Subject: Wall printer for interior murals

Hello,

We supply machines to sign makers and decorating firms. More and more of them are asked for large pictures on finished interior walls, and film or wallpaper doesn't suit every room. We need a vertical wall mural printer: a machine that is wheeled up to the wall, stands on the floor and prints the picture by itself. We expect to take 200 a year.

From one position it should print at least 2.3 m wide and 1.8 m high, with the lower edge no more than 400 mm above the floor. A full-colour picture of that size should take no more than 30 minutes. Nothing in it may be out of register by more than 0.2 mm. Walls are rarely true, so allow for 25 mm out of flat or plumb over the picture.

Our customers use water-based inks in four colours. The machine carries 0.34 kg of ink in all and is refilled without tools. Ink must not dry in it overnight.

In use it may take up 3.4 m along the wall and 0.85 m out from it, under a 3 m ceiling. It should weigh no more than 75 kg and come apart for a van, with no piece longer than 2.8 m.

It runs from a 230 V socket through a standard C13 lead, with a rated input of 285 W. Jobs come from a laptop by USB-C. The electrical equipment should follow EN 60204-1, with an emergency stop, and nothing may drop when the power fails. Expect up to six hours of printing a day, indoors at 10 to 35 °C, often with plaster dust about.

Please tell us what you would propose.

Kind regards

## Design

**What the wall asks for**

A piezo print head lays a band 25.4 mm wide, so 2.3 m takes 91 bands. I allow four passes for good colour: 364 strokes. At 600 mm/s and 5 m/s², a 1.8 m stroke takes 3.3 s. With 0.5 s to step sideways and settle, the picture takes 23 minutes. That fixes the fast axis.

The hard part is register. Bands must join within 0.2 mm at a height of over 2 m.

**Scan upward, on rails of its own**

A printer that rolls along the floor is lighter, but a 1 mm dip under a 300 mm wheelbase moves nozzles 2.3 m up by 8 mm. So the machine brings its own track: a wheeled frame with two horizontal rails, and a mast that travels on them.

The fast stroke could run along the rails or up the mast. Along the rails, about 28 kg of mast, case and head needs 140 N at 5 m/s². Up the mast, a head of about 4 kg needs 20 N plus its 39 N weight. The head scans vertically, and the mast only steps.

**Stands, and a rail that fits a van**

A 3 m rail breaks the 2.8 m limit, so each rail is two 1.5 m lengths. Dowels line up the running ridges, and steel strips in the rear slots join them.

Five stands carry the rails; the longest span is 880 mm. Counting only the rail's 30 x 60 x 2 mm box (I = 160,000 mm⁴), the mast group's 275 N at mid-span bends one rail by 0.35 mm. Stands at the ends alone would leave a 2,905 mm span and about 13 mm.

The front casters stand 272 mm ahead of the uprights and the mast's centre 175 mm, so its weight falls inside the wheels. The feet's tops are 115 mm above the floor. The mast starts at 130 mm to pass over them.

**Two carriages, one shaft**

The mast hangs 160 mm in front of the ridges. Rails 750 mm apart turn that moment into a pair of 59 N forces (275 x 160 / 750). Each carriage grips its rail with four grooved acetal rollers. The lower two sit on eccentric bushes, which take up the play.

Driving one rail only would let the other carriage lag, and a lag is multiplied by 2.5 at the picture's top edge. So one vertical 10 mm shaft turns a 16-tooth pulley at each rail. Two idlers wrap the fixed belt round half of each pulley. A 15 N drag at the upper carriage twists the 634 mm shaft by only 0.02 mm at the belt, or 0.05 mm at the top edge. Couplings and belts add to that.

A 100 W servo drives through 5:1. It gives 0.32 x 5 x 0.9 / 0.0127 = 113 N, against about 60 N for a step at 1 m/s² with drag.

**Lifting the head, and holding it**

The head rides on two ball blocks on a 15 mm profile guide. A 15 mm steel-cord belt lifts it over a 20-tooth pulley. A screw would whip at this length and speed. The 200 W servo drives through 3:1 and gives 0.64 x 3 x 0.9 / 0.0159 = 108.7 N continuously. Weight, acceleration and some 15 N of friction need about 75 N, so six hours a day stay inside the rating.

The motor has a spring-applied brake. Wheel and pulley are keyed to their shaft, because they hold the head up.

**Following a crooked wall**

A short slide in the head moves the nozzles 35 mm toward the wall. The wall takes 25 mm, which leaves 10 mm for setting the frame parallel. A wall 25 mm out over 1.8 m asks for 8 mm/s; the stepper and its 2 mm lead screw give 15 mm/s. Ultrasonic sensors 54 mm above and below the nozzles see the wall 0.09 s ahead. The screw holds itself without power.

The print head sits on a plate that turns about a dowel. A set screw adjusts the skew until the bands join straight.

**Ink and leads that move**

Fixed tanks with long hoses would change the pressure at the nozzles by some 20 kPa over the stroke. Four 80 ml tanks therefore ride on the head, and dampers with self-sealing valves hold back the ink above the nozzles. Each tank lifts out with its quick coupling. A silicone cap seals the nozzles overnight and waits on a dock behind the mast during printing.

Power, signals and an optical fibre reach the head through a hanging energy chain with a 38 mm radius. The electronics case travels on the mast, which saves a second chain along the rails. The price is that the mains and USB leads trail with it.

**Making 200 a year**

- Stands, rails and mast are 6063-T6 extrusions, sawn and drilled. Their slots take M5 nuts, so many neighbours fix without a hole in the profile.
- Carriage plates, cheeks and bearing seats are milled from 6061-T6. Seats open to a face, so each is bored from outside.
- Case, covers and cable stays are laser-cut and folded, with square bends.
- Belt guards are printed in nylon powder. That gives their cup shapes without moulds.
- Tanks and lids are moulded in PP, 800 of each a year. One tank shape serves all four colours and has 1° of draft.

Motors, drives, guides, belts, casters, supplies and the print head are bought.

**Building and servicing**

Stands come first, then the doweled rails. Each travel drive is stacked between its two cheeks on the bench. The mast gets its guide, the lifting belt's shaft, head and chain, then the upper carriage, case, lower carriage and scan motor, and rolls onto the rails from one end. The rails' belts are threaded last and jacked to 150 N.

With the tanks out and the fibre unplugged, the head cover comes off without disturbing the chain. The travel shaft comes out once the case lid is off and its couplings are slid back.

**Check against the brief**

- Picture width 2.3 m: met; 2,590 mm between the travel switches.
- Height 1.8 m: met; 2,100 mm between switches, less run-up and the nozzle field, leaves about 2.0 m.
- Lower edge at 400 mm: met, about 340 mm.
- 30 minutes: 23 by calculation; jetting and drying to be tested.
- Register 0.2 mm: not shown. The effect of the rails' bend and the mast's sway between bands has to be calculated, then tested, above all at the top.
- Wall 25 mm out: met for a lean, with 35 mm of stroke and 15 mm/s. A 25 mm bow rises within 0.9 m and asks for at least 17 mm/s. Like sudden steps, it needs a slower scan, whose time is still to be worked out.
- Ink 0.34 kg: not shown; 4 x 80 ml hold it only at 1.06 g/ml or more. The buyer must give the density; lighter ink needs larger tanks. Refilled without tools: met, through push-in plugs. Water-based ink in the print head, and overnight sealing: to be tested.
- Space 3.4 x 0.85 m under 3 m: met; about 3.05 m long with casters swivelled, 0.73 m deep with the nose out, and 2.66 m high at the tanks' breather stems.
- Mass 75 kg: about 60 kg, to be weighed.
- Longest piece 2.8 m: met; the mast with its guards is 2.52 m.
- 230 V, 285 W: not shown; running takes (7.3 A x 24 V + 1.2 A x 42 V) / 0.85 = 265 W, but the 0.85 is assumed, so the input must be measured. With both servo drives at their peaks together, the machine would draw about 790 W for a moment, so their current limits need setting.
- C13 lead and USB-C: met, by the case's C14 inlet and USB-C socket.
- EN 60204-1: to be tested. The stop button cuts both servo drives and closes the brake.
- Nothing drops on power failure: to be tested. The brake must hold 0.21 N m at the motor (39 N x 0.0159 m / 3), through a pinion whose teeth leave no depth for a keyway. Two set screws a quarter turn apart hold it on its shaft, as a single one could work loose and let the head drop.
- Head held when a belt breaks: missed. Either belt, once broken, would let the head fall. Before release the head needs a catch of its own that grips when it falls too fast. Its tripping speed, its grip on the mast or guide and the shock have to be worked out, then tried with the lifting belt cut and then with the motor's.
- Dust and temperature: felt wipers, sealed bearings and a fan; to be tested. The fan's grille needs a dust filter, which isn't in the model yet.

Weak spots still open or to watch:

- The mast stands free for 1.5 m above the upper carriage and may sway after each step. Counting only its profile (I about 50,000 mm⁴), a 1 m/s² step with the 4 kg head at the top bends it by about 0.9 mm. It needs a softer step, a longer pause or a stiffer mast.
- The mast's inertia at the travel motor is 26 times the rotor's (28 kg x 12.7² mm² / 25 against 0.07 kg cm²), so tuning needs care.
- The rail joint lies inside the longest span. The 0.35 mm leaves out its give, which must be added.
- The casters have no levelling screws, so a poor floor needs shims.
- The brake pedals are on the wall side, where they are awkward to reach.
- A guard for the head's path is missed, so people must keep clear. Before release the head needs pressure-sensitive edges that stop it before they are squeezed flat: one below, and one as wide as the head above the tanks, which swings aside by hand for refilling. At 5 m/s² the head needs at least 36 mm to stop from 600 mm/s (0.6² / (2 x 5)), so the edges' soft depth, the room for them at both ends of the stroke and their wiring into the stop circuit have to be worked out. The model has neither these edges nor the head's catch.
- Upright, the machine does not pass a normal door; the mast has to come off.

design.py (build123d, millimetres) builds the pieces and their assembly, and ends with product, the parts list, where each made piece names the folder of its shop programs. Part 1 of 4:

FILE: design.py
"""Vertical wall mural printer: a wheeled two-rail frame, a travelling mast, a scanning head and a sliding nose.

Sizes are in the machine's axes: x along the rails, y away from the wall, z up.
"""
import math
from collections import defaultdict, namedtuple

from build123d import *


X, Y, Z = Vector(1, 0, 0), Vector(0, 1, 0), Vector(0, 0, 1)
ORIGIN = (0, 0, 0)
CUT = Mode.SUBTRACT

# Axes
TRAVEL, SCAN, GAP = 2600, 2140, 35  # the scan leaves 2100 between its limit switches
MAST_X = 840  # mast centre from the rails' left end

# Threads: pitch and clearance hole; set screws, and screws on mast and head, are set in threadlocker
PITCH = {3: 0.5, 4: 0.7, 5: 0.8, 8: 1, 20: 1.5}
CLEARANCE = {3: 3.4, 4: 4.5, 5: 5.5}

# Cut edges that a hand meets are broken 0.2 to 0.5 before coating: small pieces are tumbled or chamfered, and the profiles' ends,
# the case, its lid, the head cover and the carrier guide are brushed by hand. The breaks are left off

# Slot 6 profiles, for M5 slot nuts
SLOT_MOUTH, SLOT_LIP, SLOT_ROOM, SLOT_FLOOR, SLOT_DEPTH = 6.2, 1.8, 11, 9, 7
EDGE_SLOT_DEPTH = 6  # in the narrow faces
SLOT_EDGE = 10  # slots and cores from the narrow faces
CORE_D = 4.2  # tapping size of M5
PROFILE_T, STAND_W, MAST_D = 30, 40, 50

# Stands: y = 0 is the upright's front face, z = 0 the floor
STANDS = (70, 525, 1240, 2120, 2975)  # each clamps anywhere along the rails' rear slots
STAND_SLOTS = (SLOT_EDGE - STAND_W / 2, STAND_W / 2 - SLOT_EDGE)
CASTER_H, CASTER_WHEEL_D, CASTER_TRAIL, CASTER_PLATE_T, CASTER_PITCH = 85, 50, 18, 2.5, 56
FOOT_FRONT, FOOT_REAR, FOOT_CAP_T = -307, 357, 3
FOOT_Z, FOOT_TOP = CASTER_H + PROFILE_T / 2, CASTER_H + PROFILE_T
CASTER_Y = (FOOT_FRONT + 35, FOOT_REAR - 35)
UPRIGHT_L = 965
BRACE_L, BRACE_LEAN, BRACE_Y, BRACE_SCREW_Z, BRACE_GRIP = 900, 20, 327, 915, 11
GUSSET, GUSSET_T, GUSSET_HOLE = 60, 5, 38

# Rails: y = 0 is the rear face, z = 0 the crest of the upper ridge
RAIL_L, RAIL_TOPS = 1500, (350, 1100)
RAIL_SHOULDER, RAIL_UNDERSIDE, RAIL_H, RAIL_WALL, RIDGE_W = -18, -78, 82, 2, 8
RIDGE_Y = -PROFILE_T / 2
RAIL_SLOTS, RAIL_SLOT_DEPTH = (-33, -63), 8
JOINER_L, JOINER_SCREWS = 160, (-60, -20, 20, 60)
STRIP_W, STRIP_T = 9, 4  # flat steel that fills a slot
RAIL_CORES, RAIL_CORE_D, DOWEL_D, RAIL_DOWEL_L = [(RIDGE_Y, RAIL_SLOTS[0]), (RIDGE_Y + 2, RAIL_SLOTS[1])], 5.5, 6, 30
DOWEL_PRESS, DOWEL_SLIP = DOWEL_D - 0.02, DOWEL_D + 0.03

# Open belts, HTD 5M: each end lies with seven teeth in a notched seat, under a grip
BELT_W, BELT_BACK, BELT_PITCH, TOOTH_W, TOOTH_H = 15, 1.5, 5, 3, 2.1  # running teeth are left off
SQUEEZE, CHANNEL_W, NOTCH_L, NOTCH_W, NOTCH_DEPTH = 0.2, 15.6, 18, 3.2, 2.2
CHANNEL_DEPTH = BELT_BACK - SQUEEZE
NOTCHES = [BELT_PITCH * k for k in range(-3, 4)]
GRIP_L, GRIP_W, GRIP_T = 34, 30, 3
GRIP_HOLES = [(along, across) for along in (-12.5, 12.5) for across in (-11.5, 11.5)]
BELT_Z, CLAMP_X, CLAMP_L, CLAMP_Z, CLAMP_T, CLAMP_SEAT, CLAMP_RIB = -61, (28, 2960), 36, (-77, -26), 14, 6, -45
RAIL_BELT_Y = -PROFILE_T - CLAMP_SEAT - SQUEEZE  # the belt's back; its teeth face the rail
CLAMP_SCREW_X, JACK, JACK_L, JACK_GAP = (-9, 9), (-8.5, -40.5), 14, 8  # the jack screw's y and z are also the buffer's
BUFFER_L, TRAVEL_BUFFER_L = 15, 8

# Carriages: x = 0 is the mast's centre, y and z as for the rails
CARRIAGE_X, CARRIAGE_Z = (-185, 95), (-110, 32)
CARRIAGE_BACK, CARRIAGE_T, GUARD_T = -34, 8, 3
CARRIAGE_FRONT = CARRIAGE_BACK - CARRIAGE_T
GUARD_SCREWS = [(x, CARRIAGE_BACK - CARRIAGE_T / 2) for x in (-128, -45, 38)]
WIPER_X, WIPER_T, WIPER_SQUEEZE = (CARRIAGE_X[0] + 4, CARRIAGE_X[1] - 4), 5, 1
ROLLER_X, ROLLER_D, ROLLER_W, ROLLER_VEE, ROLLER_ROOT = (-160, 70), 33, 15.6, 13, 0.7
ROLLER_Z = (1 + ROLLER_VEE, -RAIL_H - 1 - ROLLER_VEE)
BUSH_D, BUSH_SEAT, ECCENTRICITY = 16, 11, 0.5
SPOT_FACE = 2  # lets the axle screws pass right through their lock nuts
BUSH_L = RIDGE_Y - ROLLER_W / 2 - CARRIAGE_BACK
CHEEK_Z, CHEEK_T, CHEEK_LEFT, CHEEK_SCREWS = (-84, -40), 10, -105, (-96, 4)
BELT_WAY_W, BELT_WAY_DEPTH = 22, 3  # in the plate's back
TRAVEL_SWITCH_X, TRAVEL_SWITCH_Y = (-170, -145), -PROFILE_T - 1.2

# Belt drives: teeth and pitch of each wheel
PULLEY, TRAVEL_PULLEY, TRAVEL_PINION, TRAVEL_WHEEL, SCAN_PINION, SCAN_WHEEL = (20, 5), (16, 5), (16, 3), (80, 3), (16, 5), (48, 5)
TOOTH_FORM = {3: (0.38, 1.9, 1.3), 5: (0.57, 3.2, 2.2)}  # HTD: pitch line above the tips, groove width, groove depth


def tip_radius(wheel):
    teeth, pitch = wheel
    return teeth * pitch / math.tau - TOOTH_FORM[pitch][0]


PULLEY_R, PULLEY_W, IDLER_SLEEVE = tip_radius(PULLEY), 21, 26
SHAFT_D, SHAFT_FLAT, COLLAR_D, SPACER_L, HUB_D, HUB_L = 10, 4.5, 14, 2.5, 24, 10
BEARING_608, BEARING_6000 = (8, 12.5, 22, 7), (10, 15.1, 26, 8)  # bore, inner ring, outside, width
TRAVEL_AXIS = (-55, -102)
IDLER_R, IDLER_PIN_L, IDLER_SPACER_D, IDLER_SPACER_L = 16, 50, 10, CHEEK_Z[1] - CHEEK_Z[0] - CHEEK_T - IDLER_SLEEVE
IDLER_REACH = tip_radius(TRAVEL_PULLEY) + BELT_BACK + IDLER_R  # the belt wraps half the pulley
IDLERS = [(TRAVEL_AXIS[0] + x, RAIL_BELT_Y - IDLER_R) for x in (IDLER_REACH, -IDLER_REACH)]
TRAVEL_FACE, SCAN_FACE, STAGE_BELT_W = 10, 11, 9  # widths of the reduction wheels and of their belts
TRAVEL_WHEEL_Z = CHEEK_Z[1] + CHEEK_T
TRAVEL_STAGE_Z = TRAVEL_WHEEL_Z + 1 + HUB_L + TRAVEL_FACE / 2
TRAVEL_CENTRES, TRAVEL_BEARING = 66.5, 155  # distance and direction from shaft to motor
TRAVEL_MOTOR = tuple(Vector(TRAVEL_AXIS) + X.rotate(Axis.Z, TRAVEL_BEARING) * TRAVEL_CENTRES)[:2]
TRAVEL_MOTOR_Z, TRAVEL_MOUNT_T = 4, 4
TRAVEL_MOUNT_SCREWS = [(TRAVEL_MOTOR[0] + x, 20) for x in (-26, 26)]
COUPLING_D, COUPLING_L, COUPLING_GRIP, STUB_HEAD = 25, 30, 12, CHEEK_T - BEARING_6000[3]
COUPLING_Z = (-4, CHEEK_Z[0] + STUB_HEAD - SPACER_L - COUPLING_L)  # lower ends, each from its own rail
LOWER_STUB, UPPER_STUB = (CHEEK_Z[0], COUPLING_Z[0] + COUPLING_GRIP), (TRAVEL_WHEEL_Z + STUB_HEAD, COUPLING_Z[1] + COUPLING_L - COUPLING_GRIP)  # head, tip
TRAVEL_SHAFT_Z = COUPLING_Z[0] + COUPLING_L - COUPLING_GRIP
TRAVEL_SHAFT_L = RAIL_TOPS[1] - RAIL_TOPS[0] + COUPLING_Z[1] + COUPLING_GRIP - TRAVEL_SHAFT_Z
TRAVEL_FLATS = (BELT_Z + (PULLEY_W + HUB_L) / 2, TRAVEL_WHEEL_Z + 1 + HUB_L / 2)
CHEEK_FRONT = TRAVEL_AXIS[1] - 17
HOOD_X, HOOD_Z, HOOD_SCREW_X, HOOD_FRONT, GUARD_WALL = (-135, -16), (-87, -6), -40, -146, 2
SIDE_COVER_Y, SIDE_COVER_T, SIDE_COVER_SCREW_Y = (-148, -100), 2, -135
FLAT_L = 8
Servo = namedtuple("Servo", "side length flange pilot circle screw shaft reach")
SERVO_40, SERVO_60 = Servo(40, 80, 5, 30, 46, 4, 8, 25), Servo(60, 120, 8, 50, 70, 5, 14, 30)  # standard servo flanges

# Mast: x = 0 is its centre, z = 0 the floor
MAST_FOOT, MAST_TOP, MAST_REAR = 130, 2640, -150
MAST_FRONT, MAST_SIDE = MAST_REAR - MAST_D, PROFILE_T / 2
FRONT_SLOT, REAR_SLOT = MAST_FRONT + SLOT_EDGE, MAST_REAR - SLOT_EDGE
Guide = namedtuple("Guide", "w h length pitch screw sink block_w block_l block_under block_h holes")
GUIDE_15 = Guide(15, 15, 2340, 60, 4, 5.3, 34, 61.4, 4.3, 28, (26, 26))  # HGR15 with HGH15CA blocks
GUIDE_9 = Guide(9, 6.5, 135, 20, 3, 3.5, 20, 28.9, 2, 10, (10, 15))  # MGN9 with MGN9C blocks
GUIDE_Z = 1355  # middle of the mast's guide, which runs on past the blocks at both stops
SCAN_BELT_X, SCAN_Y, SCAN_Z, RETURN_Z = 34, -124, 165, 2614
CAP_T, CAP_H, CAP_REAR, CAP_JACK_X = 6, 58, -104, 19
CAP_SCREWS = [(y, z) for y in (FRONT_SLOT, REAR_SLOT) for z in (MAST_TOP - 46, MAST_TOP - 12)]
FOOT_BLOCK_D, FOOT_BLOCK_H, FOOT_BLOCK_PITCH = 45, 60, 44
SCAN_STAGE_X = -MAST_SIDE - 1 - HUB_L - SCAN_FACE / 2
SCAN_SHAFT_X = (-37, 55)
SCAN_SET_X = (-MAST_SIDE - 1 - HUB_L / 2, SCAN_BELT_X + (PULLEY_W + HUB_L) / 2)
KEY_X, KEY_W, KEY_L, KEY_FLOOR, KEYWAY_TO = [x - 5 for x in SCAN_SET_X], 3, 16, SHAFT_D / 2 - 1.8, SHAFT_D / 2 + 1.4  # DIN 6885
SCAN_CENTRES, SCAN_MOUNT_T, MOTOR_PILLAR_L = 65, 5, 35
SCAN_MOTOR_X = -MAST_SIDE - MOTOR_PILLAR_L - SCAN_MOUNT_T
MOTOR_PILLARS = [(FRONT_SLOT, 143), (FRONT_SLOT, 215), (REAR_SLOT, 215)]
STOP_L, STOP_W, STOP_T, STOP_BUFFER_X = 35, 46, 16, 45
PULLEY_GUARD_SCREW_Z, STAGE_GUARD_SCREW_Z, STAGE_MOUTH, EAR_T = (-26, 26), (-8, 8), (-28, 43), 3

# Cable carrier: an energy chain that hangs in a guide angle
CARRIER_Z, CARRIER_T, CARRIER_W, CARRIER_Y = (240, 1610), 1.5, 26, (-98, -54)
STAY_Z, STAY_T, STAY_H, STAY_SCREW_Y, TOP_STAY_ARM = (500, 1160, 1598), 4, 24, -88, 100
CHAIN_H, CHAIN_W, CHAIN_ROOM, CHAIN_PITCH, CHAIN_R, CHAIN_LINKS = 15, 37, (10, 30), 20, 38, 67  # the links are those of the fixed leg
CHAIN_X, CHAIN_Y, BIGHT_Z = (27, 27 + 2 * CHAIN_R), -76.5, 172
ANCHOR_Z, ANCHOR_T, BRACKET_L, BRACKET_T = BIGHT_Z + CHAIN_LINKS * CHAIN_PITCH, 8, 24, 2.5
PACKING_T = CHAIN_X[0] - CHAIN_H / 2 - MAST_SIDE - CARRIER_T
LEAD_Y, CHAIN_END_SCREW_X = (CHAIN_Y + 9.5, CHAIN_Y - 9.5), CHAIN_X[1] - 13
LEAD_PORT_Z, FIBRE_PORT_Z, LEAD_PORT_D, LEAD_BUSH_D, TIE_X = 1565, 1549, 12, 9, (-68, -52)
FIBRE_R = 25  # least bend of 1 mm plastic fibre
DOCK_Z, DOCK_T, DOCK_SEAT = 1420, 12, 2.5  # where the nozzle cap is kept while it prints

# Electronics case, in the mast's axes
CASE_Z, CASE_STEP, CASE_LEFT = (470, 1340), 995, (-158, -145)
CASE_BACK, CASE_T, LID_T, CASE_PILLAR_L = -52, 1.5, 1, 70
CASE_FLOOR = CASE_BACK - CASE_T
CASE_FRONT = CASE_FLOOR - CASE_PILLAR_L
CASE_SCREW_Z = (500, 740, 980, 1110, 1310)
CASE_PILLARS = [(-148, 570), (-148, 945), (-135, 1175), (-28, 500), (-28, 890), (-28, 1320)]
SUPPLY_24, SUPPLY_42, CONTACTOR, CHOPPER = (-82.5, 652.5), (-85, 946), (-80, 507), (-45, 825)  # middles
SERVO_DRIVES = [(-124, 830), (-86, 830)]
SUPPLY_24_HOLES = [(x, z) for x in (-25, 25) for z in (-75, 75)]
SUPPLY_42_HOLES, DRIVE_HOLES, CONTACTOR_HOLES = [(-27.5, 0), (27.5, 0)], [(0, -40), (0, 40)], [(0, -17), (0, 17)]
CHOPPER_HOLES = [(0, -30), (0, 30)]
INLET, FAN, EARTH_STUDS, LID_STUD = (-89, 505), (-89, 830), [(-107, 490), (-48, 490)], (-38, 530)
INLET_PITCH, FAN_PITCH = 40, 32
PANEL_Y, PANEL_Z, PANEL_D = -92, {"handset": 1205, "usb": 1236, "start": 1267, "stop": 1305}, 16
FLOOR_GLANDS, ROOF_GLAND, GLAND_D = [(-106, -107), (-76, -107)], (-60, -107), 20
BOARD_T, STANDOFF_L = 1.6, 8
Board = namedtuple("Board", "w h middle plugs")
IO_BOARD = Board(100, 70, (-78, 1125), {
    "24 V": (-31, -27), "42 V": (-16, -27), "coil": (-2, -27), "left": (13, -27), "right": (29, -27),
    "fan": (-31, 27), "stop": (-17, 27), "start": (-17, 15), "link": (4, 27), "head": (29, 27)})
MAIN_BOARD = Board(100, 90, (-78, 1235), {
    "travel": (-29, -37), "link": (4, -37), "scan": (29, -37), "handset": (-29, 37), "usb": (-11, 37), "head": (7, 37), "fibre": (28, 26)})
HEAD_BOARD = Board(154, 54, (-140, 44), {
    "jets": (-68, 0), "upper eye": (-56, 21), "lower eye": (-56, -21), "top": (-30, 21), "bottom": (-16, 21),
    "home": (8, -21), "motor": (24, -21), "signal": (41, -21), "power": (58, -21), "fibre": (60, -7)})

# Head: x and y as for the mast, z = 0 is the middle of the box
HEAD_Z, HEAD_W, HEAD_H, HEAD_FRONT, HEAD_REAR, COVER_T = 272, 76, 150, -325, -58, 1
HEAD_LEFT, HEAD_PLATE_T = MAST_SIDE + GUIDE_15.block_h, 6
HEAD_FLOOR, HEAD_RIGHT, HEAD_IN = HEAD_LEFT + HEAD_PLATE_T, HEAD_LEFT + HEAD_W, HEAD_H / 2 - COVER_T
NECK_Y, NECK_TOP, NECK_STEP = (-204, -121), 164, (-148, 138)  # the plate's neck carries the belt anchor, and its step meets the upper stop
STOP_Z = (HEAD_Z - HEAD_H / 2 - BUFFER_L - STOP_T / 2, HEAD_Z + NECK_STEP[1] + SCAN + BUFFER_L + STOP_T / 2)
SCAN_BLOCK_Z, SCAN_SWITCH_Z, SCAN_SWITCH_TAIL = (-35, 35), (92, 122), 4
SCAN_DOGS = (3, 14)  # two screw heads hold a limit switch on for the last 18 before the stop
GRIP_Z, GRIP_X, GRIP_PITCH = 120, (19, 51), 79
GRIP_ENDS = [side * len(NOTCHES) * BELT_PITCH / 2 for side in (-1, 1)]
GRIP_SCREWS = [(SCAN_BELT_X + across, end + along) for end in GRIP_ENDS for along, across in GRIP_HOLES]
COVER_SCREW_Y = {1: (-300, -85), -1: (-300, -110)}  # above and below
HEAT_PAD, HEAT_PAD_L, HEAT_PAD_W, HEAT_PAD_T = (-185, 36), 38, 16, 1  # under the firing transistors
HEAT_BLOCK_L, HEAT_BLOCK_PITCH, HEAT_BLOCK_SEAT = 59, 49, 5
WINDOW_Y, WINDOW_W, WINDOW_H, PANE_T = -211, 56, 128, 2
FIBRE_PORT, FIBRE_PORT_D = tuple(map(sum, zip(HEAD_BOARD.middle, HEAD_BOARD.plugs["fibre"]))), 8  # in line with the receiver
TANK_X, TANK_MIDDLE, TANK_PITCH = 92, -178, 27.5
TANK_W, TANK_D, TANK_H, TANK_WALL, TANK_DRAFT = 40, 27, 112, 1.5, 1  # 80 ml
TANK_Y = [TANK_MIDDLE + TANK_PITCH * (k - 1.5) for k in range(4)]
HOLDER_W, HOLDER_L, HOLDER_H = 42, 112, 57
HOLDER_LEFT_H = 28  # lower toward the mast, so that the last fold clears the punch
INK_PORT_D, INK_COUPLING_D, INK_COUPLING_L = 11, 8, 25  # a tank lifts out with its coupling, and is unplugged outside
HOLDER_STUDS = [(TANK_X, TANK_MIDDLE + y) for y in (-TANK_PITCH, TANK_PITCH)]

# Nose and its drive, in the head's axes
GAP_GUIDE_Y, GAP_BLOCK_Y, STOP_PIN, STOP_PIN_D = -212.5, (-225, -165), (-265, 30), 6
SLIDE_X, SLIDE_T = HEAD_FLOOR + GUIDE_9.block_h, 3
NOSE_W, NOSE_H, NOSE_T, NOSE_Y = 54, 140, 8, -304
NOSE_X = SLIDE_X + SLIDE_T + NOSE_W / 2
NOSE_SCREW_Z, NOSE_GUARD_SCREW_X = (-46, 46), (-19, 19)
NOSE_GUARD_FACE, NOSE_GUARD_LEFT, NOSE_GUARD_D = -23, -37, 42
EYE_Z, EYE_D, EYE_SETBACK = (54, -54), 18, 2
SKEW_T, SKEW_PIVOT, SKEW_FINGER = 5, (0, -34.5), (13, 27)
SKEW_SCREWS = [(x, z) for x in (-20, 20) for z in (-34.5, 34.5)]
JET_SCREWS = [(x, z) for x in (-21, 21) for z in (-26, 26)]
JET_WINDOW, JET_BLOCK = (37, 43, 3.5), (34, 40, 3)
DAMPER_X, DAMPER_Z = (-12.75, -4.25, 4.25, 12.75), -5
CAGE_SCREWS = [(-10, -27), (10, -27)]
LEAD_X, LEAD_Z, LEAD, STEPPER_Y, STEPPER_MOUNT_T = 86, -50, 2, -140, 2
STEPPER_HOLES = [(a, b) for a in (-15.5, 15.5) for b in (-15.5, 15.5)]  # NEMA 17
STEPPER_MOUNT_SCREWS = [(-122, LEAD_Z + z) for z in (-12, 12)]
NUT_BLOCK_Y, NUT_BLOCK_T, NUT_BLOCK_SCREW_Z, NUT_PITCH = -152, 8, (-56, -30), 16
HOME_SWITCH = (74, -18)


# ---------------------------------------------------------------- features

Bore = namedtuple("Bore", "at way d depth kind", defaults=["drill"])  # kinds: drill, flat, ream, tap, blind tap


def clear(at, way, m, depth):
    return Bore(at, way, CLEARANCE[m], depth)


def spot(at, way=Z, across=None):
    """A place whose z points along way, and whose x points along across."""
    return Plane(origin=at, x_dir=across or (Y if abs(way.X) > 0.9 else X), z_dir=way).location


def rod(at, way, d, length, mode=Mode.ADD):
    with Locations(spot(at, way)):
        Cylinder(d / 2, length, align=(Align.CENTER, Align.CENTER, Align.MIN), mode=mode)


def block(xs, ys, zs, mode=Mode.ADD):
    with Locations((min(xs), min(ys), min(zs))):
        Box(*(max(span) - min(span) for span in (xs, ys, zs)), align=Align.MIN, mode=mode)


def about(middle, width):
    return middle - width / 2, middle + width / 2


def drill(bores):
    for b in bores:
        rod(b.at, b.way, b.d, b.depth, CUT)
        if b.kind == "blind tap":
            rod(b.at, b.way, b.d - PITCH[b.d], b.depth + 3 * PITCH[b.d], CUT)


def outline(plane, corners, radius=0):
    with BuildSketch(plane) as sketch:
        Polygon(*corners, align=None)
        if radius:
            fillet(sketch.vertices(), radius)
    return sketch.sketch


def prism(plane, corners, length, radius=0, mode=Mode.ADD):
    extrude(outline(plane, corners, radius), length, dir=plane.z_dir, mode=mode)


def oblong(us, vs):
    return [(us[0], vs[0]), (us[1], vs[0]), (us[1], vs[1]), (us[0], vs[1])]


def hexagon(flats):
    return [tuple(X.rotate(Axis.Z, 60 * k) * flats / math.sqrt(3))[:2] for k in range(6)]


def turned(profile):
    """Revolves (radius, z) corners about z."""
    revolve(outline(Plane.XZ, profile), Axis.Z)


def slots(plane, middles, length, width, depth, angle=0, mode=CUT):
    with BuildSketch(plane) as sketch:
        with Locations(*middles):
            SlotOverall(length, width, rotation=angle)
    extrude(sketch.sketch, depth, mode=mode)


def flange(start, end, out, up, height, t):
    """A square fold, of inside radius t, whose outer corner runs from start to end. The sheet arrives along out and leaves along up."""
    start, end = Vector(start), Vector(end)
    with BuildSketch(Plane(origin=start + (up - out) * 2 * t, x_dir=out, z_dir=out.cross(up))) as section:
        Circle(2 * t)
        Circle(t, mode=CUT)
        Rectangle(2 * t, 2 * t, align=(Align.MIN, Align.MAX), mode=Mode.INTERSECT)
        with Locations((t, 0)):
            Rectangle(t, height - 2 * t, align=Align.MIN)
    extrude(section.sketch, (end - start).length, dir=(end - start).normalized())


def belt_seat(plane, length, notches):
    """A channel along the plane's x for a belt's back, and notches for its teeth; the plane is the face that the grip bears on."""
    prism(plane.offset(-CHANNEL_DEPTH), oblong(about(0, length), about(0, CHANNEL_W)), CHANNEL_DEPTH, mode=CUT)
    for x in notches:
        prism(plane.offset(-CHANNEL_DEPTH - NOTCH_DEPTH), oblong(about(x, NOTCH_W), about(0, NOTCH_L)), CHANNEL_DEPTH + NOTCH_DEPTH, 1.5, CUT)


def bolt_square(servo, middle=(0, 0)):
    pitch = servo.circle / math.sqrt(2)
    return [(u, v) for u in about(middle[0], pitch) for v in about(middle[1], pitch)]


def guide_holes(guide):
    count = int((guide.length - 10) // guide.pitch) + 1
    return [(k - (count - 1) / 2) * guide.pitch for k in range(count)]


def block_holes(guide, middle=(0, 0)):
    return oblong(about(middle[0], guide.holes[0]), about(middle[1], guide.holes[1]))


def board_holes(board, middle=(0, 0)):
    return oblong(about(middle[0], board.w - 10), about(middle[1], board.h - 10))


def slot_section(depth=SLOT_DEPTH):
    side = [(SLOT_FLOOR / 2, -depth), (SLOT_ROOM / 2, -5), (SLOT_ROOM / 2, -SLOT_LIP), (SLOT_MOUTH / 2, -SLOT_LIP), (SLOT_MOUTH / 2, 0)]
    return outline(Plane.XY, side + [(-u, v) for u, v in reversed(side)])


def profile_section(width):
    """Two slots in each wide face, one in each narrow face, two cores and a hollow between them."""
    core, face, slot, edge_slot = width / 2 - SLOT_EDGE, PROFILE_T / 2, slot_section(), slot_section(EDGE_SLOT_DEPTH)
    corner = [(core - 5.5, 6), (core - 7, 9.4), (core - 7, face - SLOT_LIP)]
    half = corner + [(-u, v) for u, v in reversed(corner)]
    with BuildSketch() as section:
        RectangleRounded(width, PROFILE_T, 1.5)
        Polygon(*half, *[(-u, -v) for u, v in half], align=None, mode=CUT)
        with Locations(*[Rot(Z=turn) * place for turn in (0, 180) for place in (Pos(-core, face), Pos(core, face))]):
            add(slot, mode=CUT)
        with Locations(*[Rot(Z=turn) * Pos(0, width / 2) for turn in (90, -90)]):
            add(edge_slot, mode=CUT)
        with Locations((-core, 0), (core, 0)):
            Circle(CORE_D / 2, mode=CUT)
    return section.sketch


def toothed_section(wheel, z):
    teeth, pitch = wheel
    _, width, depth = TOOTH_FORM[pitch]
    with BuildSketch(Plane.XY.offset(z)) as section:
        Circle(tip_radius(wheel))
        with PolarLocations(tip_radius(wheel), teeth):
            SlotOverall(2 * depth, width, mode=CUT)
    return section.sketch


def wrap(wheels, grow):
    """The taut loop round (middle, radius) wheels that are listed anticlockwise."""
    runs = []
    for (a, ra), (b, rb) in zip(wheels, wheels[1:] + wheels[:1]):
        a, b = Vector(a), Vector(b)
        out = (b - a).normalized().rotate(Axis.Z, -math.degrees(math.acos((ra - rb) / (b - a).length)))
        runs.append((a + out * (ra + grow), b + out * (rb + grow)))
    with BuildSketch() as loop:
        with BuildLine():
            for (start, end), (onward, _) in zip(runs, runs[1:] + runs[:1]):
                Line(start, end)
                TangentArc(end, onward, tangent=end - start)
        make_face()
    return loop.sketch


# ---------------------------------------------------------------- stands

BRACE_PLACE = Pos(0, BRACE_Y, FOOT_TOP) * Rot(X=BRACE_LEAN)
BRACE_WAY = Z.rotate(Axis.X, BRACE_LEAN)
BRACE_SEATS = [Vector(x, BRACE_Y, FOOT_TOP) - BRACE_WAY * 23 for x in STAND_SLOTS]
SCARF_WAY = Y.rotate(Axis.X, -BRACE_LEAN)  # square to the brace's long cut, which lies on the upright
SCARF_POINTS = [Vector(x, PROFILE_T - BRACE_Y, BRACE_SCREW_Z - FOOT_TOP).rotate(Axis.X, -BRACE_LEAN) for x in STAND_SLOTS]


def through_slot(at, way, depth):
    """An M5 hole across a profile, with the slot's lips opened so that the head seats on its floor."""
    return [clear(at, way, 5, depth), Bore(at, way, SLOT_FLOOR, 3)]


def foot_bores():
    bores = [b for x in STAND_SLOTS for b in through_slot((x, PROFILE_T / 2, -PROFILE_T / 2), Z, PROFILE_T)]
    for seat in BRACE_SEATS:
        mouth = seat - Z * FOOT_Z - BRACE_WAY * 11
        bores += [Bore(mouth, BRACE_WAY, 9, 11, "flat"), clear(mouth, BRACE_WAY, 5, 36)]
    return bores


def make_foot():
    with BuildPart() as foot:
        extrude(Plane.XZ.offset(-FOOT_REAR) * profile_section(STAND_W), FOOT_REAR - FOOT_FRONT)
        drill(foot_bores())
    return foot.part


def rail_screws(top):
    return [(x, top + z) for x, z in zip(STAND_SLOTS, RAIL_SLOTS)]


def upright_bores():
    bores = [b for top in RAIL_TOPS for x, z in rail_screws(top) for b in through_slot((x, PROFILE_T / 2, z - FOOT_TOP), -Y, PROFILE_T)]
    return bores + [Bore((x, 0, 0), Z, 5, 15, "blind tap") for x in STAND_SLOTS]


def make_upright():
    with BuildPart() as upright:
        extrude(profile_section(STAND_W), UPRIGHT_L)
        drill(upright_bores())
    return upright.part


def brace_bores():
    bores = [Bore((x, 0, -1), Z, 5, 16, "blind tap") for x in STAND_SLOTS]
    for point in SCARF_POINTS:
        mouth = point + SCARF_WAY * 24
        bores += [Bore(mouth, -SCARF_WAY, 9, 24 - BRACE_GRIP, "flat"), clear(mouth, -SCARF_WAY, 5, 24)]
    return bores


def make_brace():
    with BuildPart() as brace:
        extrude(Plane.XY.offset(-10) * profile_section(STAND_W), BRACE_L + 10)
        split(bisect_by=Plane(ORIGIN, z_dir=Z.rotate(Axis.X, -BRACE_LEAN)))
        split(bisect_by=Plane(SCARF_POINTS[0], z_dir=SCARF_WAY))
        drill(brace_bores())
    return brace.part


def make_foot_cap():
    """Its soft pegs have two barbs each, 0.6 larger than the cores."""
    root, barb = CORE_D / 2 + 0.04, CORE_D / 2 + 0.3
    with BuildPart() as peg:
        turned([(0, 0), (root, 0), (root, -2.8), (barb, -3.3), (root, -5), (barb, -5.5), (root - 0.4, -9), (0, -9)])
    with BuildPart() as cap:
        with BuildSketch():
            RectangleRounded(STAND_W, PROFILE_T, 1.5)
        extrude(amount=FOOT_CAP_T, taper=1)
        with Locations(*[(x, 0, 0) for x in STAND_SLOTS]):
            add(peg.part)
    return cap.part


def make_corner_bracket():
    with BuildPart() as bracket:
        prism(Plane.YZ.offset(-STAND_W / 2), [(0, 0), (GUSSET, 0), (GUSSET, GUSSET_T), (GUSSET_T, GUSSET), (0, GUSSET)], STAND_W)
        block(about(0, STAND_W - 5), (GUSSET_T, GUSSET), (GUSSET_T, GUSSET), CUT)
        drill([b for x in STAND_SLOTS for b in (clear((x, GUSSET_HOLE, 0), Z, 5, GUSSET_T), clear((x, 0, GUSSET_HOLE), Y, 5, GUSSET_T))])
    return bracket.part


CASTER_AXLE = Vector(-CASTER_TRAIL, 0, CASTER_WHEEL_D / 2 - CASTER_H)


def make_caster_plate():
    with BuildPart() as plate:
        prism(Plane.XY.offset(-CASTER_PLATE_T), oblong(about(0, 44), about(0, 70)), CASTER_PLATE_T, 5)
        rod((0, 0, -CASTER_PLATE_T), -Z, 36, 6)
        drill([clear((x, y, 0), -Z, 5, CASTER_PLATE_T) for x, y in oblong(STAND_SLOTS, about(0, CASTER_PITCH))])
    return plate.part


def make_caster_fork():
    x, z = CASTER_AXLE.X, CASTER_AXLE.Z
    with BuildPart() as fork:
        turned([(0, -8.6), (18, -8.6), (21, -12), (21, -18), (0, -18)])
        prism(Plane.XZ.offset(-14), [(19, -14), (-20, -14), (x - 9, z - 7), (x + 6, z - 7), (16, -32)], 28, 3)
        block((-40, 30), about(0, 23), (-24, -CASTER_H), CUT)
        rod(CASTER_AXLE - Y * 14, Y, 6, 28)
        for side in (Y, -Y):
            rod(CASTER_AXLE + side * 14, side, 10, 2)
    return fork.part


def make_caster_wheel():
    with BuildPart() as wheel:
        rod(CASTER_AXLE - Y * 11, Y, CASTER_WHEEL_D, 22)
        fillet(wheel.edges().filter_by(GeomType.CIRCLE), 5)
        rod(CASTER_AXLE - Y * 11, Y, 6.2, 22, CUT)
    return wheel.part


def make_caster_pedal():
    with BuildPart() as pedal:
        prism(Plane.XZ.offset(-11.5), [(8, -24), (-32, -24), (-44, -13), (-60, -10), (-60, -13), (-45, -16), (-33, -27), (8, -27)], 23)
    return pedal.part


# ---------------------------------------------------------------- rails

def rail_section():
    """A box with a 90 degree ridge above and below, three slots and two cores for dowels; u is the machine's y."""
    rear, front, slot = RIDGE_Y + RIDGE_W / 2, RIDGE_Y - RIDGE_W / 2, slot_section(RAIL_SLOT_DEPTH)
    middle, height = (RAIL_SHOULDER + RAIL_UNDERSIDE) / 2, RAIL_SHOULDER - RAIL_UNDERSIDE
    mouths = [Pos(0, z) * Rot(Z=-90) for z in RAIL_SLOTS] + [Pos(-PROFILE_T, RAIL_SLOTS[0]) * Rot(Z=90)]
    with BuildSketch() as hollow:
        with Locations((RIDGE_Y, middle)):
            Rectangle(PROFILE_T - 2 * RAIL_WALL, height - 2 * RAIL_WALL)
            Rectangle(RIDGE_W - 2 * RAIL_WALL, -middle - 5, align=(Align.CENTER, Align.MIN))
        with Locations(*mouths):
            RectangleRounded(SLOT_ROOM + 2 * RAIL_WALL, 2 * (RAIL_SLOT_DEPTH + RAIL_WALL), 3, mode=CUT)
        with Locations(RAIL_CORES[0]):
            Rectangle(PROFILE_T / 2, DOWEL_D + 3, mode=CUT)
        with Locations(RAIL_CORES[1]):
            RectangleRounded(DOWEL_D + 4, DOWEL_D + 3, 3, mode=CUT)
    with BuildSketch() as section:
        with Locations((RIDGE_Y, middle)):
            RectangleRounded(PROFILE_T, height, 1.5)
        Polygon((rear, -3), (rear - 3, 0), (front + 3, 0), (front, -3), (front, 3 - RAIL_H), (front + 3, -RAIL_H), (rear - 3, -RAIL_H), (rear, 3 - RAIL_H), align=None)
        add(hollow.sketch, mode=CUT)
        with Locations(*mouths):
            add(slot, mode=CUT)
        with Locations(*RAIL_CORES):
            Circle(RAIL_CORE_D / 2, mode=CUT)
    return section.sketch


def rail_bores():
    """Dowels are pressed into one length's right end and slide into the next one's left end, so that the ridges line up."""
    depth = RAIL_DOWEL_L / 2 + 1
    return [b for y, z in RAIL_CORES for b in (Bore((RAIL_L, y, z), -X, DOWEL_PRESS, depth, "ream"), Bore((0, y, z), X, DOWEL_SLIP, depth, "ream"))]


def make_rail():
    with BuildPart() as rail:
        extrude(Plane.YZ * rail_section(), RAIL_L)
        drill(rail_bores())
    return rail.part


def joiner_bores():
    return [Bore((x, 0, 0), -Z, 4, STRIP_T, "tap") for x in JOINER_SCREWS]


def make_rail_joiner():
    with BuildPart() as joiner:
        block(about(0, JOINER_L), about(0, STRIP_W), (-STRIP_T, 0))
        drill(joiner_bores())
    return joiner.part


CLAMP_FACE = Plane((0, -CLAMP_SEAT, BELT_Z), x_dir=X, z_dir=-Y)


def belt_clamp_bores():
    return [
        *[clear((x, 0, RAIL_SLOTS[0]), -Y, 5, CLAMP_T) for x in CLAMP_SCREW_X],
        *[Bore((x, 0, BELT_Z + z), -Y, 3, CLAMP_SEAT, "tap") for x, z in GRIP_HOLES],
        *[Bore((side * CLAMP_L / 2, *JACK), -X * side, 4, CLAMP_L / 2 - 2, "blind tap") for side in (1, -1)]]


def make_belt_clamp():
    """Slides in the rail's front slot; its rib takes the buffer at one end and the jack screw at the other."""
    with BuildPart() as clamp:
        prism(Plane.XZ, oblong(about(0, CLAMP_L), CLAMP_Z), CLAMP_T, 2)
        block(about(0, CLAMP_L), (-CLAMP_SEAT, -CLAMP_T), (CLAMP_Z[0], CLAMP_RIB), CUT)
        belt_seat(CLAMP_FACE, CLAMP_L, NOTCHES)
        drill(belt_clamp_bores())
    return clamp.part


def belt_grip_bores():
    return [clear((x, y, 0), Z, 3, GRIP_T) for x, y in GRIP_HOLES]


def make_belt_grip():
    with BuildPart() as grip:
        prism(Plane.XY, oblong(about(0, GRIP_L), about(0, GRIP_W)), GRIP_T, 2)
        drill(belt_grip_bores())
    return grip.part


def tension_block_bores():
    return [clear((0, 0, RAIL_SLOTS[0]), -Y, 5, CLAMP_T), clear((JACK_L / 2, *JACK), -X, 4, JACK_L)]


def make_tension_block():
    """Its jack screw draws the right-hand clamp outward, until the belt has 150 N."""
    with BuildPart() as jack:
        prism(Plane.XZ, oblong(about(0, JACK_L), (CLAMP_RIB - 3, CLAMP_Z[1])), CLAMP_T, 2)
        drill(tension_block_bores())
    return jack.part


def make_rail_belt(swing, drop):
    """Stretched along the rail with its teeth inward; its spare end hangs round the rail's left end."""
    y, end = RAIL_BELT_Y + BELT_BACK / 2, CLAMP_X[1] + CLAMP_L / 2
    with BuildPart() as belt:
        with BuildLine():
            FilletPolyline((end, y, BELT_Z), (-11, y, BELT_Z), (-11, y + 25, BELT_Z), (-11, y + 25 + swing, BELT_Z - drop), radius=10)
        with BuildSketch(Plane.YZ.offset(end)):
            with Locations((y, BELT_Z)):
                Rectangle(BELT_BACK, BELT_W)
        sweep()
        root = RAIL_BELT_Y + BELT_BACK
        teeth = [(clamp + x, root + TOOTH_H - (TOOTH_W + 0.5) / 2) for clamp in CLAMP_X for x in NOTCHES]
        slots(Plane.XY.offset(BELT_Z - BELT_W / 2), teeth, TOOTH_W + 0.5, TOOTH_W, BELT_W, 90, Mode.ADD)
    return belt.part


def make_belt_loop():
    """The stretch of a rail's belt that is in the carriage: its back runs round the two idlers, and its teeth round the pulley."""
    (x, y), idler_y, r = TRAVEL_AXIS, IDLERS[0][1], tip_radius(TRAVEL_PULLEY)
    with BuildPart() as loop:
        with BuildSketch():
            with Locations(*IDLERS):
                Circle(IDLER_R + BELT_BACK)
                Circle(IDLER_R, mode=CUT)
            Polygon(*oblong(about(x, 2 * IDLER_REACH - 8), (idler_y, RAIL_BELT_Y)), align=None, mode=Mode.INTERSECT)
        extrude(amount=BELT_W / 2, both=True)
        with BuildSketch():
            with Locations((x, idler_y)):
                SlotCenterToCenter(2 * (idler_y - y), 2 * (r + BELT_BACK), rotation=90)
                SlotCenterToCenter(2 * (idler_y - y), 2 * r, rotation=90, mode=CUT)
                Rectangle(4 * r, -2 * y, align=(Align.CENTER, Align.MIN), mode=CUT)
        extrude(amount=BELT_W / 2, both=True)
    return loop.part


def make_buffer(length):
    with BuildPart() as buffer:
        turned([(0, -8), (2, -8), (2, 0), (5, 0), (5, length - 1), (4, length), (0, length)])
    return buffer.part


# ---------------------------------------------------------------- carriages and the travel drive

def carriage_bores():
    front = lambda x, z: (x, CARRIAGE_FRONT, z)
    seats = [front(x + offset, z) for x in ROLLER_X for offset, z in zip((0, ECCENTRICITY), ROLLER_Z)]
    return [
        *[b for at in seats for b in (Bore(at, Y, 18, SPOT_FACE, "flat"), Bore(at, Y, BUSH_SEAT, CARRIAGE_T, "ream"))],
        *[clear(front(x, z + CHEEK_T / 2), Y, 5, CARRIAGE_T) for x in CHEEK_SCREWS for z in CHEEK_Z],
        *[Bore(front(x, z), Y, 5, CARRIAGE_T, "tap") for x, z in TRAVEL_MOUNT_SCREWS],
        *[Bore(front(x, RAIL_SLOTS[0]), Y, 8, CARRIAGE_T, "tap") for x in TRAVEL_SWITCH_X],
        *[Bore((x, y, CARRIAGE_Z[1]), -Z, 4, 9, "blind tap") for x, y in GUARD_SCREWS]]


def make_carriage_plate():
    back = Plane.XZ.offset(-CARRIAGE_BACK)
    with BuildPart() as plate:
        prism(back, oblong(CARRIAGE_X, CARRIAGE_Z), CARRIAGE_T, 3)
        prism(back, oblong(about(TRAVEL_AXIS[0], 100), about(BELT_Z, PULLEY_W + 3)), CARRIAGE_T, 4, CUT)
        block(CARRIAGE_X, (CARRIAGE_BACK, CARRIAGE_BACK - BELT_WAY_DEPTH), about(BELT_Z, BELT_WAY_W), CUT)
        drill(carriage_bores())
    return plate.part


def make_roller_guard():
    with BuildPart() as guard:
        prism(Plane.XY, oblong(CARRIAGE_X, (CARRIAGE_FRONT - 2, -3)), GUARD_T, 2)
        drill([clear((x, y, 0), Z, 4, GUARD_T) for x, y in GUARD_SCREWS])
    return guard.part


def make_wiper():
    """Its vee is drawn into the ridge, so that the felt presses on both flanks."""
    lip = [(y, z - WIPER_SQUEEZE) for y, z in ((-8, -3), (-RIDGE_W / 2, -3), (0, 1), (RIDGE_W / 2, -3), (8, -3))]
    with BuildPart() as wiper:
        prism(Plane.YZ.offset(-WIPER_T / 2), [*lip, (8, CARRIAGE_Z[1]), (-8, CARRIAGE_Z[1])], WIPER_T)
    return wiper.part


ROLLER_SEAT, ROLLER_WEB_D = BEARING_608[2] - 0.08, 19  # two 608 bearings are pressed in against a web


def make_roller():
    rim, side, web = ROLLER_D / 2, ROLLER_W / 2, ROLLER_W / 2 - BEARING_608[3]
    half = [(ROLLER_VEE + ROLLER_ROOT, ROLLER_ROOT), (rim, rim - ROLLER_VEE), (rim, side - 0.5), (rim - 0.5, side),
            (ROLLER_SEAT / 2 + 0.4, side), (ROLLER_SEAT / 2, side - 0.4), (ROLLER_SEAT / 2, web), (ROLLER_WEB_D / 2, web)]
    with BuildPart() as roller:
        turned(half + [(r, -z) for r, z in reversed(half)])
    return roller.part


BUSH_BORE, BUSH_FLATS, BUSH_NOSE, BUSH_SPIGOT, BUSH_FIT = 8.1, 14, 11, CARRIAGE_T - SPOT_FACE - 0.2, BUSH_SEAT - 0.05


def make_bush(offset=0):
    """Spaces a roller off the carriage plate; turning one with an offset bore sets the roller against the rail."""
    seat, nose = BUSH_FIT / 2, BUSH_NOSE / 2
    with BuildPart() as bush:
        turned([(0, -BUSH_SPIGOT), (seat - 0.4, -BUSH_SPIGOT), (seat, 0.4 - BUSH_SPIGOT), (seat, 0), (BUSH_D / 2, 0),
                (BUSH_D / 2, BUSH_L + nose - BUSH_D / 2), (nose, BUSH_L), (0, BUSH_L)])
        rod((-offset, 0, -BUSH_SPIGOT), Z, BUSH_BORE, BUSH_SPIGOT + BUSH_L, CUT)
        for side in (-1, 1) if offset else ():
            block(about(0, BUSH_D), (side * BUSH_FLATS / 2, side * BUSH_D), (0, BUSH_L), CUT)
    return bush.part


def make_eccentric_bush():
    return make_bush(ECCENTRICITY)


SEAT_6000, SHOULDER_D = (BEARING_6000[2] - 0.02, BEARING_6000[3]), 22  # a pressed seat and the shoulder behind it


def bearing_seat(at, way, seat=SEAT_6000):
    """A seat for a 6000 bearing, with its lead-in."""
    outside, width = seat
    rod(at, way, outside, width, CUT)
    with Locations(spot(at, way)):
        Cone(outside / 2 + 0.4, outside / 2, 0.4, align=(Align.CENTER, Align.CENTER, Align.MIN), mode=CUT)


def cheek_bores():
    return [
        Bore((*TRAVEL_AXIS, CHEEK_T), -Z, SHOULDER_D, CHEEK_T),
        *[Bore((x, y, CHEEK_T), -Z, DOWEL_PRESS, CHEEK_T, "ream") for x, y in IDLERS],
        *[Bore((x, CARRIAGE_FRONT, CHEEK_T / 2), -Y, 5, 14, "blind tap") for x in CHEEK_SCREWS],
        Bore((0, MAST_REAR, CHEEK_T / 2), Y, 5, 17, "blind tap"),
        Bore((HOOD_SCREW_X, CHEEK_FRONT, CHEEK_T / 2), Y, 3, 7, "blind tap"),
        Bore((MAST_SIDE, SIDE_COVER_SCREW_Y, CHEEK_T / 2), -X, 3, 7, "blind tap")]


def make_cheek():
    """Reaches from the carriage plate to the mast, and carries a bearing of a stub shaft; the idlers' pins dowel it to its mate."""
    x, y = TRAVEL_AXIS[0] - 20, CHEEK_FRONT
    with BuildPart() as cheek:
        with BuildSketch() as plan:
            Polygon((CHEEK_LEFT, CARRIAGE_FRONT), (CHEEK_LEFT, -70), (x, y), (-MAST_SIDE, y), (-MAST_SIDE, MAST_REAR),
                    (MAST_SIDE, MAST_REAR), (MAST_SIDE, CARRIAGE_FRONT), align=None)
            fillet(plan.vertices().filter_by_position(Axis.Y, y, -60), 8)
        extrude(amount=CHEEK_T)
        bearing_seat((*TRAVEL_AXIS, CHEEK_T), -Z)
        drill(cheek_bores())
    return cheek.part


JOURNAL_D = SHAFT_D - 0.01  # slides through bearings and hubs


def shaft_flats(places):
    for z in places:
        block((SHAFT_FLAT, SHAFT_D), about(0, SHAFT_D), about(z, FLAT_L), CUT)


def make_stub(ends, flats):
    """Carries one carriage's pulley; its head bears on a bearing's inner ring."""
    head, tip = ends
    way = Z if tip > head else -Z
    with BuildPart() as stub:
        rod((0, 0, head), way, JOURNAL_D, abs(tip - head))
        chamfer(stub.edges().filter_by(GeomType.CIRCLE), 0.5)
        rod((0, 0, head), way, COLLAR_D, STUB_HEAD)
        shaft_flats(flats)
    return stub.part


def make_lower_stub():
    return make_stub(LOWER_STUB, TRAVEL_FLATS)


def make_upper_stub():
    return make_stub(UPPER_STUB, TRAVEL_FLATS[:1])


def make_travel_shaft():
    """Joins the stubs. Its couplings are clamped with the mast plumb; slid back, they let it out of the case, and the stage belt off."""
    with BuildPart() as shaft:
        rod((0, 0, TRAVEL_SHAFT_Z), Z, SHAFT_D, TRAVEL_SHAFT_L)  # ground to h6
        chamfer(shaft.edges().filter_by(GeomType.CIRCLE), 0.5)
    return shaft.part


def make_coupling():
    with BuildPart() as coupling:
        turned(oblong((SHAFT_D / 2, COUPLING_D / 2), (0, COUPLING_L)))
        for z in (4, COUPLING_L - 4):
            block((0, COUPLING_D), about(0, 1), about(z, 8), CUT)  # each hub's slit and screw
            rod((8.5, -4, z), -Y, 6, 10, CUT)
            rod((8.5, 4, z), -Y, 3, 8)
            rod((8.5, -4, z), -Y, 5.5, 3)
    return coupling.part


HOOD_SCREW_Z = [z + CHEEK_T / 2 for z in CHEEK_Z]


def make_travel_hood():
    """Keeps fingers out of the lower carriage's belts."""
    t, high, rear = GUARD_WALL, HOOD_Z[1], CARRIAGE_FRONT - 2
    with BuildPart() as hood:
        block(HOOD_X, (HOOD_FRONT, rear), HOOD_Z)
        chamfer(hood.edges().filter_by(Axis.Z).group_by(Axis.Y)[0].sort_by(Axis.X)[0], 45)
        offset(amount=-t, openings=[hood.faces().sort_by(axis)[-1] for axis in (Axis.X, Axis.Y)], kind=Kind.INTERSECTION)
        for z in HOOD_SCREW_Z:
            rod((HOOD_SCREW_X, HOOD_FRONT, z), Y, 9, CHEEK_FRONT - HOOD_FRONT)
        for (x, y), width in ((TRAVEL_AXIS, SHAFT_D + 4), (TRAVEL_MOTOR, TRAVEL_PINION_HUB[0] + 6)):
            slots(Plane.XY.offset(high - t), [(x, rear)], 2 * (rear - y) + width, width, t, 90)
        drill([clear((HOOD_SCREW_X, HOOD_FRONT, z), Y, 3, CHEEK_FRONT - HOOD_FRONT) for z in HOOD_SCREW_Z])
    return hood.part


def make_side_cover():
    """Shuts the cheeks' open side, with a leg on each side of the carrier guide."""
    t, top = SIDE_COVER_T, HOOD_Z[1]
    rear_leg = (CARRIER_Y[1] + 1, CARRIAGE_FRONT - 1)
    with BuildPart() as cover:
        block((t - MAST_SIDE, MAST_SIDE - 3), (SIDE_COVER_Y[1], rear_leg[0]), (top - t, top))
        for front, rear in (SIDE_COVER_Y, rear_leg):
            flange((MAST_SIDE + t, front, top), (MAST_SIDE + t, rear, top), Z, -X, PROFILE_T, t)
            block((MAST_SIDE, MAST_SIDE + t), (front, rear), (CHEEK_Z[0], top - 2 * t))
        fillet(cover.edges().filter_by(Axis.X).group_by(Axis.Z)[0], 2)
        drill([clear((MAST_SIDE, SIDE_COVER_SCREW_Y, z), X, 3, t) for z in HOOD_SCREW_Z])
    return cover.part


def make_ring(bore, outside, length):
    with BuildPart() as ring:
        turned(oblong((bore / 2, outside / 2), (0, length)))
    return ring.part


def make_spacer_ring():
    return make_ring(SHAFT_D + 0.1, COLLAR_D, SPACER_L)


def make_idler_spacer():
    return make_ring(DOWEL_D + 0.1, IDLER_SPACER_D, IDLER_SPACER_L)


def make_belt_idler():
    with BuildPart() as idler:
        half = [(4.55, PULLEY_W / 2), (IDLER_R + 2, PULLEY_W / 2), (IDLER_R + 2, CHANNEL_W / 2 + 0.2), (IDLER_R, CHANNEL_W / 2)]
        turned(half + [(r, -z) for r, z in reversed(half)])
    return idler.part


def keyway(zs):
    block((0, KEYWAY_TO), about(0, KEY_W), zs, CUT)

def wheel_bores():
    return [Bore((HUB_D / 2, 0, 1 + HUB_L / 2), -X, 4, (HUB_D - SHAFT_D) / 2 + 1, "tap")]


def make_wheel(wheel, face, keyed=False):
    """A reduction wheel; the nose of its hub bears on a bearing's inner ring."""
    with BuildPart() as part:
        rod(ORIGIN, Z, COLLAR_D, 1)
        rod((0, 0, 1), Z, HUB_D, HUB_L)
        extrude(toothed_section(wheel, 1 + HUB_L), face)
        rod(ORIGIN, Z, SHAFT_D + 0.02, 1 + HUB_L + face, CUT)
        if keyed:
            keyway((0, 1 + HUB_L + face))
        drill(wheel_bores())
    return part.part


def make_travel_wheel():
    return make_wheel(TRAVEL_WHEEL, TRAVEL_FACE)


def make_scan_wheel():
    return make_wheel(SCAN_WHEEL, SCAN_FACE, keyed=True)


def make_pulley(wheel, width, bore, hub=None, keyed=False, ways=(X,)):
    """A flanged pulley about z = 0; hub is its diameter, length and set screw, and ways are the sides that have one."""
    cheek = 2 if width > 15 else 1
    with BuildPart() as pulley:
        extrude(toothed_section(wheel, -width / 2), width)
        for side in (Z, -Z):
            rod(side * width / 2, -side, 2 * tip_radius(wheel) + 4.3, cheek)
        if hub:
            d, length, screw = hub
            rod((0, 0, width / 2), Z, d, length)
            for way in ways:
                rod((0, 0, (width + length) / 2), way, screw, d, CUT)
        rod((0, 0, -width), Z, bore + 0.02, 3 * width, CUT)
        if keyed:
            keyway(about(0, 3 * width))
    return pulley.part


PULLEY_HUB, TRAVEL_PINION_HUB, SCAN_PINION_HUB = (22, HUB_L, 4), (16, 7, 3), (25, 9, 4)


def make_belt(wheels, width, back=BELT_BACK):
    with BuildPart() as belt:
        extrude(wrap(wheels, back), width / 2, both=True)
        extrude(wrap(wheels, 0), width / 2, both=True, mode=CUT)
    return belt.part


def travel_mount_bores():
    return [Bore((x, y, TRAVEL_MOTOR_Z), -Z, SERVO_40.screw, TRAVEL_MOUNT_T, "tap") for x, y in bolt_square(SERVO_40, TRAVEL_MOTOR)]


def make_travel_motor_mount():
    t, (left, right) = TRAVEL_MOUNT_T, about(TRAVEL_MOTOR[0], 70)
    under = TRAVEL_MOTOR_Z - t
    with BuildPart() as mount:
        block((left, right), (TRAVEL_MOTOR[1] - 24, CARRIAGE_FRONT - 2 * t), (under, TRAVEL_MOTOR_Z))
        chamfer(mount.edges().filter_by(Axis.Z).group_by(Axis.Y)[0], 12)
        flange((left, CARRIAGE_FRONT, under), (right, CARRIAGE_FRONT, under), Y, Z, 28, t)
        rod((*TRAVEL_MOTOR, under), Z, SERVO_40.pilot + 0.2, t, CUT)
        slots(Plane.XZ.offset(-CARRIAGE_FRONT), TRAVEL_MOUNT_SCREWS, 9.5, CLEARANCE[5], t)  # they tension the belt
        drill(travel_mount_bores())
    return mount.part


def make_servo(servo):
    """The flange's face is z = 0 and the shaft points to +z; power and encoder sockets stand on the +y side."""
    side = about(0, servo.side)
    with BuildPart() as motor:
        prism(Plane.XY.offset(-servo.length), oblong(side, side), servo.length, 2)
        for x, y in bolt_square(servo):
            relief = 2 * servo.screw + 3
            prism(Plane.XY.offset(-servo.length), oblong(about(x * 1.06, relief), about(y * 1.06, relief)), servo.length - servo.flange, 2, CUT)
            drill([clear((x, y, 0), -Z, servo.screw, servo.flange)])
        rod(ORIGIN, Z, servo.pilot, 2.5)
        for z in (10, 34):
            block(about(0, 16), (side[1], side[1] + 8), about(z - servo.length, 14))
        rod((0, 0, -10), Z, servo.shaft + 0.2, 13, CUT)
    return motor.part


def make_servo_shaft(servo):
    with BuildPart() as shaft:
        rod((0, 0, -9.9), Z, servo.shaft, servo.reach + 9.9)
        chamfer(shaft.edges().group_by(Axis.Z)[-1], 0.5)
        block((servo.shaft / 2 - 0.5, servo.shaft), about(0, servo.shaft), (5, servo.reach), CUT)
    return shaft.part


# ---------------------------------------------------------------- mast and the scan drive

MAST_SCREW_Z = [top + z + CHEEK_T / 2 for top in RAIL_TOPS for z in CHEEK_Z]


MAST_SEAT = MAST_REAR - SLOT_EDGE - 5.5  # the rear wall of the mast's hollow


def mast_bores():
    """The screws' heads pass through the front core and bear on the rear one, so that they do not squeeze the hollow."""
    mouths = [(0, -MAST_D / 2, z - MAST_FOOT) for z in MAST_SCREW_Z]
    return [b for at in mouths for b in (clear(at, Y, 5, MAST_D), Bore(at, Y, SLOT_FLOOR, MAST_D / 2))]


def make_mast():
    with BuildPart() as mast:
        extrude(Rot(Z=90) * profile_section(MAST_D), MAST_TOP - MAST_FOOT)
        drill(mast_bores())
    return mast.part


def nut_strip_bores():
    return [Bore((x, 0, 0), -Z, GUIDE_15.screw, STRIP_T, "tap") for x in guide_holes(GUIDE_15)]


def make_nut_strip():
    with BuildPart() as strip:
        block(about(0, GUIDE_15.length), about(0, STRIP_W), (-STRIP_T, 0))
        drill(nut_strip_bores())
    return strip.part


def guide_section(guide, play=0):
    w, h = guide.w / 2 + play, guide.h + play
    side = [(w, 0), (w, 0.45 * h), (0.75 * w, 0.6 * h), (w, 0.78 * h), (w, h)]
    return side + [(-u, v) for u, v in reversed(side)]


def make_guide(guide):
    with BuildPart() as rail:
        prism(Plane.YZ.offset(-guide.length / 2), guide_section(guide), guide.length)
        with Locations(*[(x, 0, guide.h) for x in guide_holes(guide)]):
            CounterBoreHole(CLEARANCE[guide.screw] / 2, 0.75 * (guide.screw + 1), guide.sink, guide.h)
    return rail.part


def make_guide_block(guide):
    with BuildPart() as runner:
        block(about(0, 0.65 * guide.block_l), about(0, guide.block_w), (guide.block_under, guide.block_h))
        block(about(0, guide.block_l), about(0, guide.block_w - 1), (guide.block_under, guide.block_h - 0.5))  # end caps and wipers
        prism(Plane.YZ.offset(-guide.block_l / 2), guide_section(guide, 0.03), guide.block_l, mode=CUT)
        drill([Bore((x, y, guide.block_h), -Z, guide.screw, guide.screw + 1) for x, y in block_holes(guide)])
    return runner.part


def mast_cap_bores():
    face = MAST_SIDE + CAP_T
    return [Bore((face, SCAN_Y, RETURN_Z - MAST_TOP), -X, 8.2, CAP_T), *[clear((face, y, z - MAST_TOP), -X, 5, CAP_T) for y, z in CAP_SCREWS]]


def make_mast_cap():
    """Carries the return idler, and is jacked up in the mast's slots until each strand of the scan belt has 160 N."""
    with BuildPart() as cap:
        prism(Plane.YZ.offset(MAST_SIDE), oblong((MAST_FRONT, CAP_REAR), (-CAP_H, 0)), CAP_T, 4)
        drill(mast_cap_bores())
    return cap.part


FOOT_BLOCK_REAR = MAST_REAR - SCAN_Y + FOOT_BLOCK_D
# The scan shaft turns under the belt's pull, so its bearings are tight on it (k5) and slide into the block (H7)
SCAN_JOURNAL_D, FOOT_BLOCK_SEAT = SHAFT_D + 0.004, (BEARING_6000[2] + 0.01, BEARING_6000[3])


def bearing_block_bores():
    return [
        Bore((MAST_SIDE, 0, 0), -X, SHOULDER_D, PROFILE_T),
        *[clear((0, FOOT_BLOCK_REAR, z), -Y, 5, FOOT_BLOCK_D) for z in about(0, FOOT_BLOCK_PITCH)],
        *[Bore((MAST_SIDE, 0, z), -X, 3, 7, "blind tap") for z in PULLEY_GUARD_SCREW_Z],
        *[Bore((0, FOOT_BLOCK_REAR, z), -Y, 3, 6, "blind tap") for z in STAGE_GUARD_SCREW_Z]]


def make_bearing_block():
    front = MAST_REAR - SCAN_Y
    with BuildPart() as housing:
        prism(Plane.YZ.offset(-MAST_SIDE), oblong((front, front + FOOT_BLOCK_D), about(0, FOOT_BLOCK_H)), PROFILE_T, 2)
        for side in (X, -X):
            bearing_seat(side * MAST_SIDE, -side, FOOT_BLOCK_SEAT)
        drill(bearing_block_bores())
    return housing.part


SCAN_COLLAR = (MAST_SIDE, SCAN_BELT_X - PULLEY_W / 2)


def make_scan_shaft():
    with BuildPart() as shaft:
        rod((0, 0, SCAN_SHAFT_X[0]), Z, JOURNAL_D, SCAN_SHAFT_X[1] - SCAN_SHAFT_X[0])
        chamfer(shaft.edges().filter_by(GeomType.CIRCLE), 0.5)
        rod((0, 0, -MAST_SIDE), Z, SCAN_JOURNAL_D, PROFILE_T)
        rod((0, 0, SCAN_COLLAR[0]), Z, COLLAR_D, SCAN_COLLAR[1] - SCAN_COLLAR[0])
        slots(Plane.YZ.offset(KEY_FLOOR), [(0, x) for x in KEY_X], KEY_L, KEY_W, KEY_W, 90)
    return shaft.part


def make_key():
    with BuildPart() as key:
        slots(Plane.XY, [(0, 0)], KEY_L, KEY_W, KEY_W, mode=Mode.ADD)
    return key.part


def scan_mount_bores():
    return [Bore((0, y, z), X, SERVO_60.screw, SCAN_MOUNT_T, "tap") for y, z in bolt_square(SERVO_60, (SCAN_Y + SCAN_CENTRES, 0))]


def make_scan_motor_plate():
    motor = SCAN_Y + SCAN_CENTRES
    with BuildPart() as plate:
        prism(Plane.YZ, [(MAST_FRONT, -34), (motor + 34, -34), (motor + 34, 34), (motor - 50, 34), (MAST_REAR + 5, 60), (MAST_FRONT, 60)], SCAN_MOUNT_T, 5)
        rod((0, motor, 0), X, SERVO_60.pilot + 0.2, SCAN_MOUNT_T, CUT)
        slots(Plane.YZ, [(y, z - SCAN_Z) for y, z in MOTOR_PILLARS], 9.5, CLEARANCE[5], SCAN_MOUNT_T)  # they tension the belt
        drill(scan_mount_bores())
    return plate.part
